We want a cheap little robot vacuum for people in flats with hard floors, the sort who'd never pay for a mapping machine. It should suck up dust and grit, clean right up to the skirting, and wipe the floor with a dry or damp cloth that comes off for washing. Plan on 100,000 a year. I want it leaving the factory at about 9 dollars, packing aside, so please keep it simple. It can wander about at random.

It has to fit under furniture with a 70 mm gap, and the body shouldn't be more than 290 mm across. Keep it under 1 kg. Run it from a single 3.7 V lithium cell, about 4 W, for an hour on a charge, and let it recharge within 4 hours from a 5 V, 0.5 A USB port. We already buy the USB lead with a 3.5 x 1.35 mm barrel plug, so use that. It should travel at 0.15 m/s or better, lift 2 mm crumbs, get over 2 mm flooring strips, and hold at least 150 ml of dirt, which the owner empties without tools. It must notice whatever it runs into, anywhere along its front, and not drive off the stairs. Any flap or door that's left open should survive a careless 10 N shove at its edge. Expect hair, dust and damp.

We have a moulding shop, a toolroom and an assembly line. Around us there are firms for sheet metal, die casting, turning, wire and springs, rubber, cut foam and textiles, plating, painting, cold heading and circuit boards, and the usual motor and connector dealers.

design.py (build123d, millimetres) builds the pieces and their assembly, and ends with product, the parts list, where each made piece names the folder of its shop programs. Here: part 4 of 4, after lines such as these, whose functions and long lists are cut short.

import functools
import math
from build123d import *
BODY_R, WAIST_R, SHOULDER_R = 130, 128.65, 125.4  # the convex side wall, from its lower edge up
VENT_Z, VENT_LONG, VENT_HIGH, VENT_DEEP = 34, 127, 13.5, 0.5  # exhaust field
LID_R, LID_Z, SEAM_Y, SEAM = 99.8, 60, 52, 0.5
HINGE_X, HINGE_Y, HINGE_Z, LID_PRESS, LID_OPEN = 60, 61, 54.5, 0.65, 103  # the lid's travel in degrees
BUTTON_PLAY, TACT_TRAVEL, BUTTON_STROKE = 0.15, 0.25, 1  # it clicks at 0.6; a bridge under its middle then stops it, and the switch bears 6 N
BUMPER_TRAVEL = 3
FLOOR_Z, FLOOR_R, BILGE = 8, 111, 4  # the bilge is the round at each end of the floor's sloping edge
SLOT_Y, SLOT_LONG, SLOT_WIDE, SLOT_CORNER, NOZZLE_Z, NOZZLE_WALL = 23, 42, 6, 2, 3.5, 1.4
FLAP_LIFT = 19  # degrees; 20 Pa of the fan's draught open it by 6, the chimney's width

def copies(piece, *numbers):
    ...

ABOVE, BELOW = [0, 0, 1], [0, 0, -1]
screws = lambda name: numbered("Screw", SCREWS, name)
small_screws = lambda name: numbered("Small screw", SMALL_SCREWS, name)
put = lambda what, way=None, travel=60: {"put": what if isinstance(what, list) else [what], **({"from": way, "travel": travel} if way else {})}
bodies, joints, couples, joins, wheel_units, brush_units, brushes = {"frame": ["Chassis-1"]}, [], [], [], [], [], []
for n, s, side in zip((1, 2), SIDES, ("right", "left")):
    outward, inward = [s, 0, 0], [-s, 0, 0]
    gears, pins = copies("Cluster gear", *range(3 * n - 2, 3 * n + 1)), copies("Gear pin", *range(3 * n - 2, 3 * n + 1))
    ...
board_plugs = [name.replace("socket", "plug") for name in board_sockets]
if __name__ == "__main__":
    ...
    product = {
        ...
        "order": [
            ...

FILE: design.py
            {"group": "top", "steps": [
                put("Upper shell-1"), put(["Latch body-1", "Latch plunger-1"], ABOVE, 25), put("Ring-1", ABOVE, 20),
                {"group": "lid", "steps": [
                    put("Lid-1"), put("Latch strike-1", BELOW, 10), put(copies("Hinge arm", 1, 2), BELOW, 15), put(copies("Lid screw", 1, 2, 3, 4), BELOW, 15),
                    put("Hinge pin-1", [1, 0, 0], 20), put("Hinge pin-2", [-1, 0, 0], 20)]},
                put("@lid", ABOVE, 25), put("Button spring-1", ABOVE, 15), put("Button-1", ABOVE, 15), put("Bezel-1", ABOVE, 10), put("Front panel-1", ABOVE, 15),
                put(small_screws("panel"), BELOW, 35), put("Button tip-1", BELOW, 15)]},
            {"group": "bin", "steps": [
                put("Dust bin-1"), put("Inlet flap-1", ABOVE, 30),
                {"group": "filter", "steps": [put("Strainer-1"), put("Pleated filter-1", [0, -1, 0], 15)]}, put("@filter", ABOVE, 45), put("Bin cover-1", ABOVE, 15)]},
            put("@bin", ABOVE), put("@top", ABOVE), put(screws("shell"), BELOW, 40),  # the bin may as well go in last, through the open lid
            put("Cell pad-1", BELOW, 30), put(board_plugs[-1], BELOW, 35), put("Cell-1", BELOW, 30), put("Battery door-1", BELOW, 15), put(screws("door"), BELOW, 15),
            put("Scraper-1", BELOW, 15), put(copies("Felt washer", 1, 2), BELOW, 15), *brushes, put(small_screws("brushes"), BELOW, 15),
        ],
        "show": [
            {"move": {"button": BUTTON_STROKE}, "seconds": 0.3},
            {"move": {"button": 0, "roll": 300, "right brush": 1080, "left brush": 1080, "fan": 7200, "flap": FLAP_LIFT}, "seconds": 1.6, "steady": True},
            {"move": {"bumper": BUMPER_TRAVEL}, "seconds": 0.2},
            {"move": {"bumper": 0, "roll": 100, "caster swivel": 180, "right brush": 1800, "left brush": 1800, "fan": 12240}, "seconds": 1.1, "steady": True},
            {"move": {"lid": LID_OPEN, "flap": 0}, "seconds": 1},
            {"move": {"bin": 50}, "seconds": 0.7},
            {"move": {"bin": 0}, "seconds": 0.6},
            {"move": {"lid": 0}, "seconds": 0.8},
        ],
        "spec": {
            "size": [2 * BODY_R, 2 * BODY_R, LID_Z],
            "grams": 700,
            "volts": 3.7, "watts": 4, "run_hours": 1,
            "flows": [{"of": "air", "in": [0, SLOT_Y, FLOOR_Z - 1], "out": [0, 4 - BODY_R, VENT_Z], "open": {"flap": FLAP_LIFT}}],
        },
    }
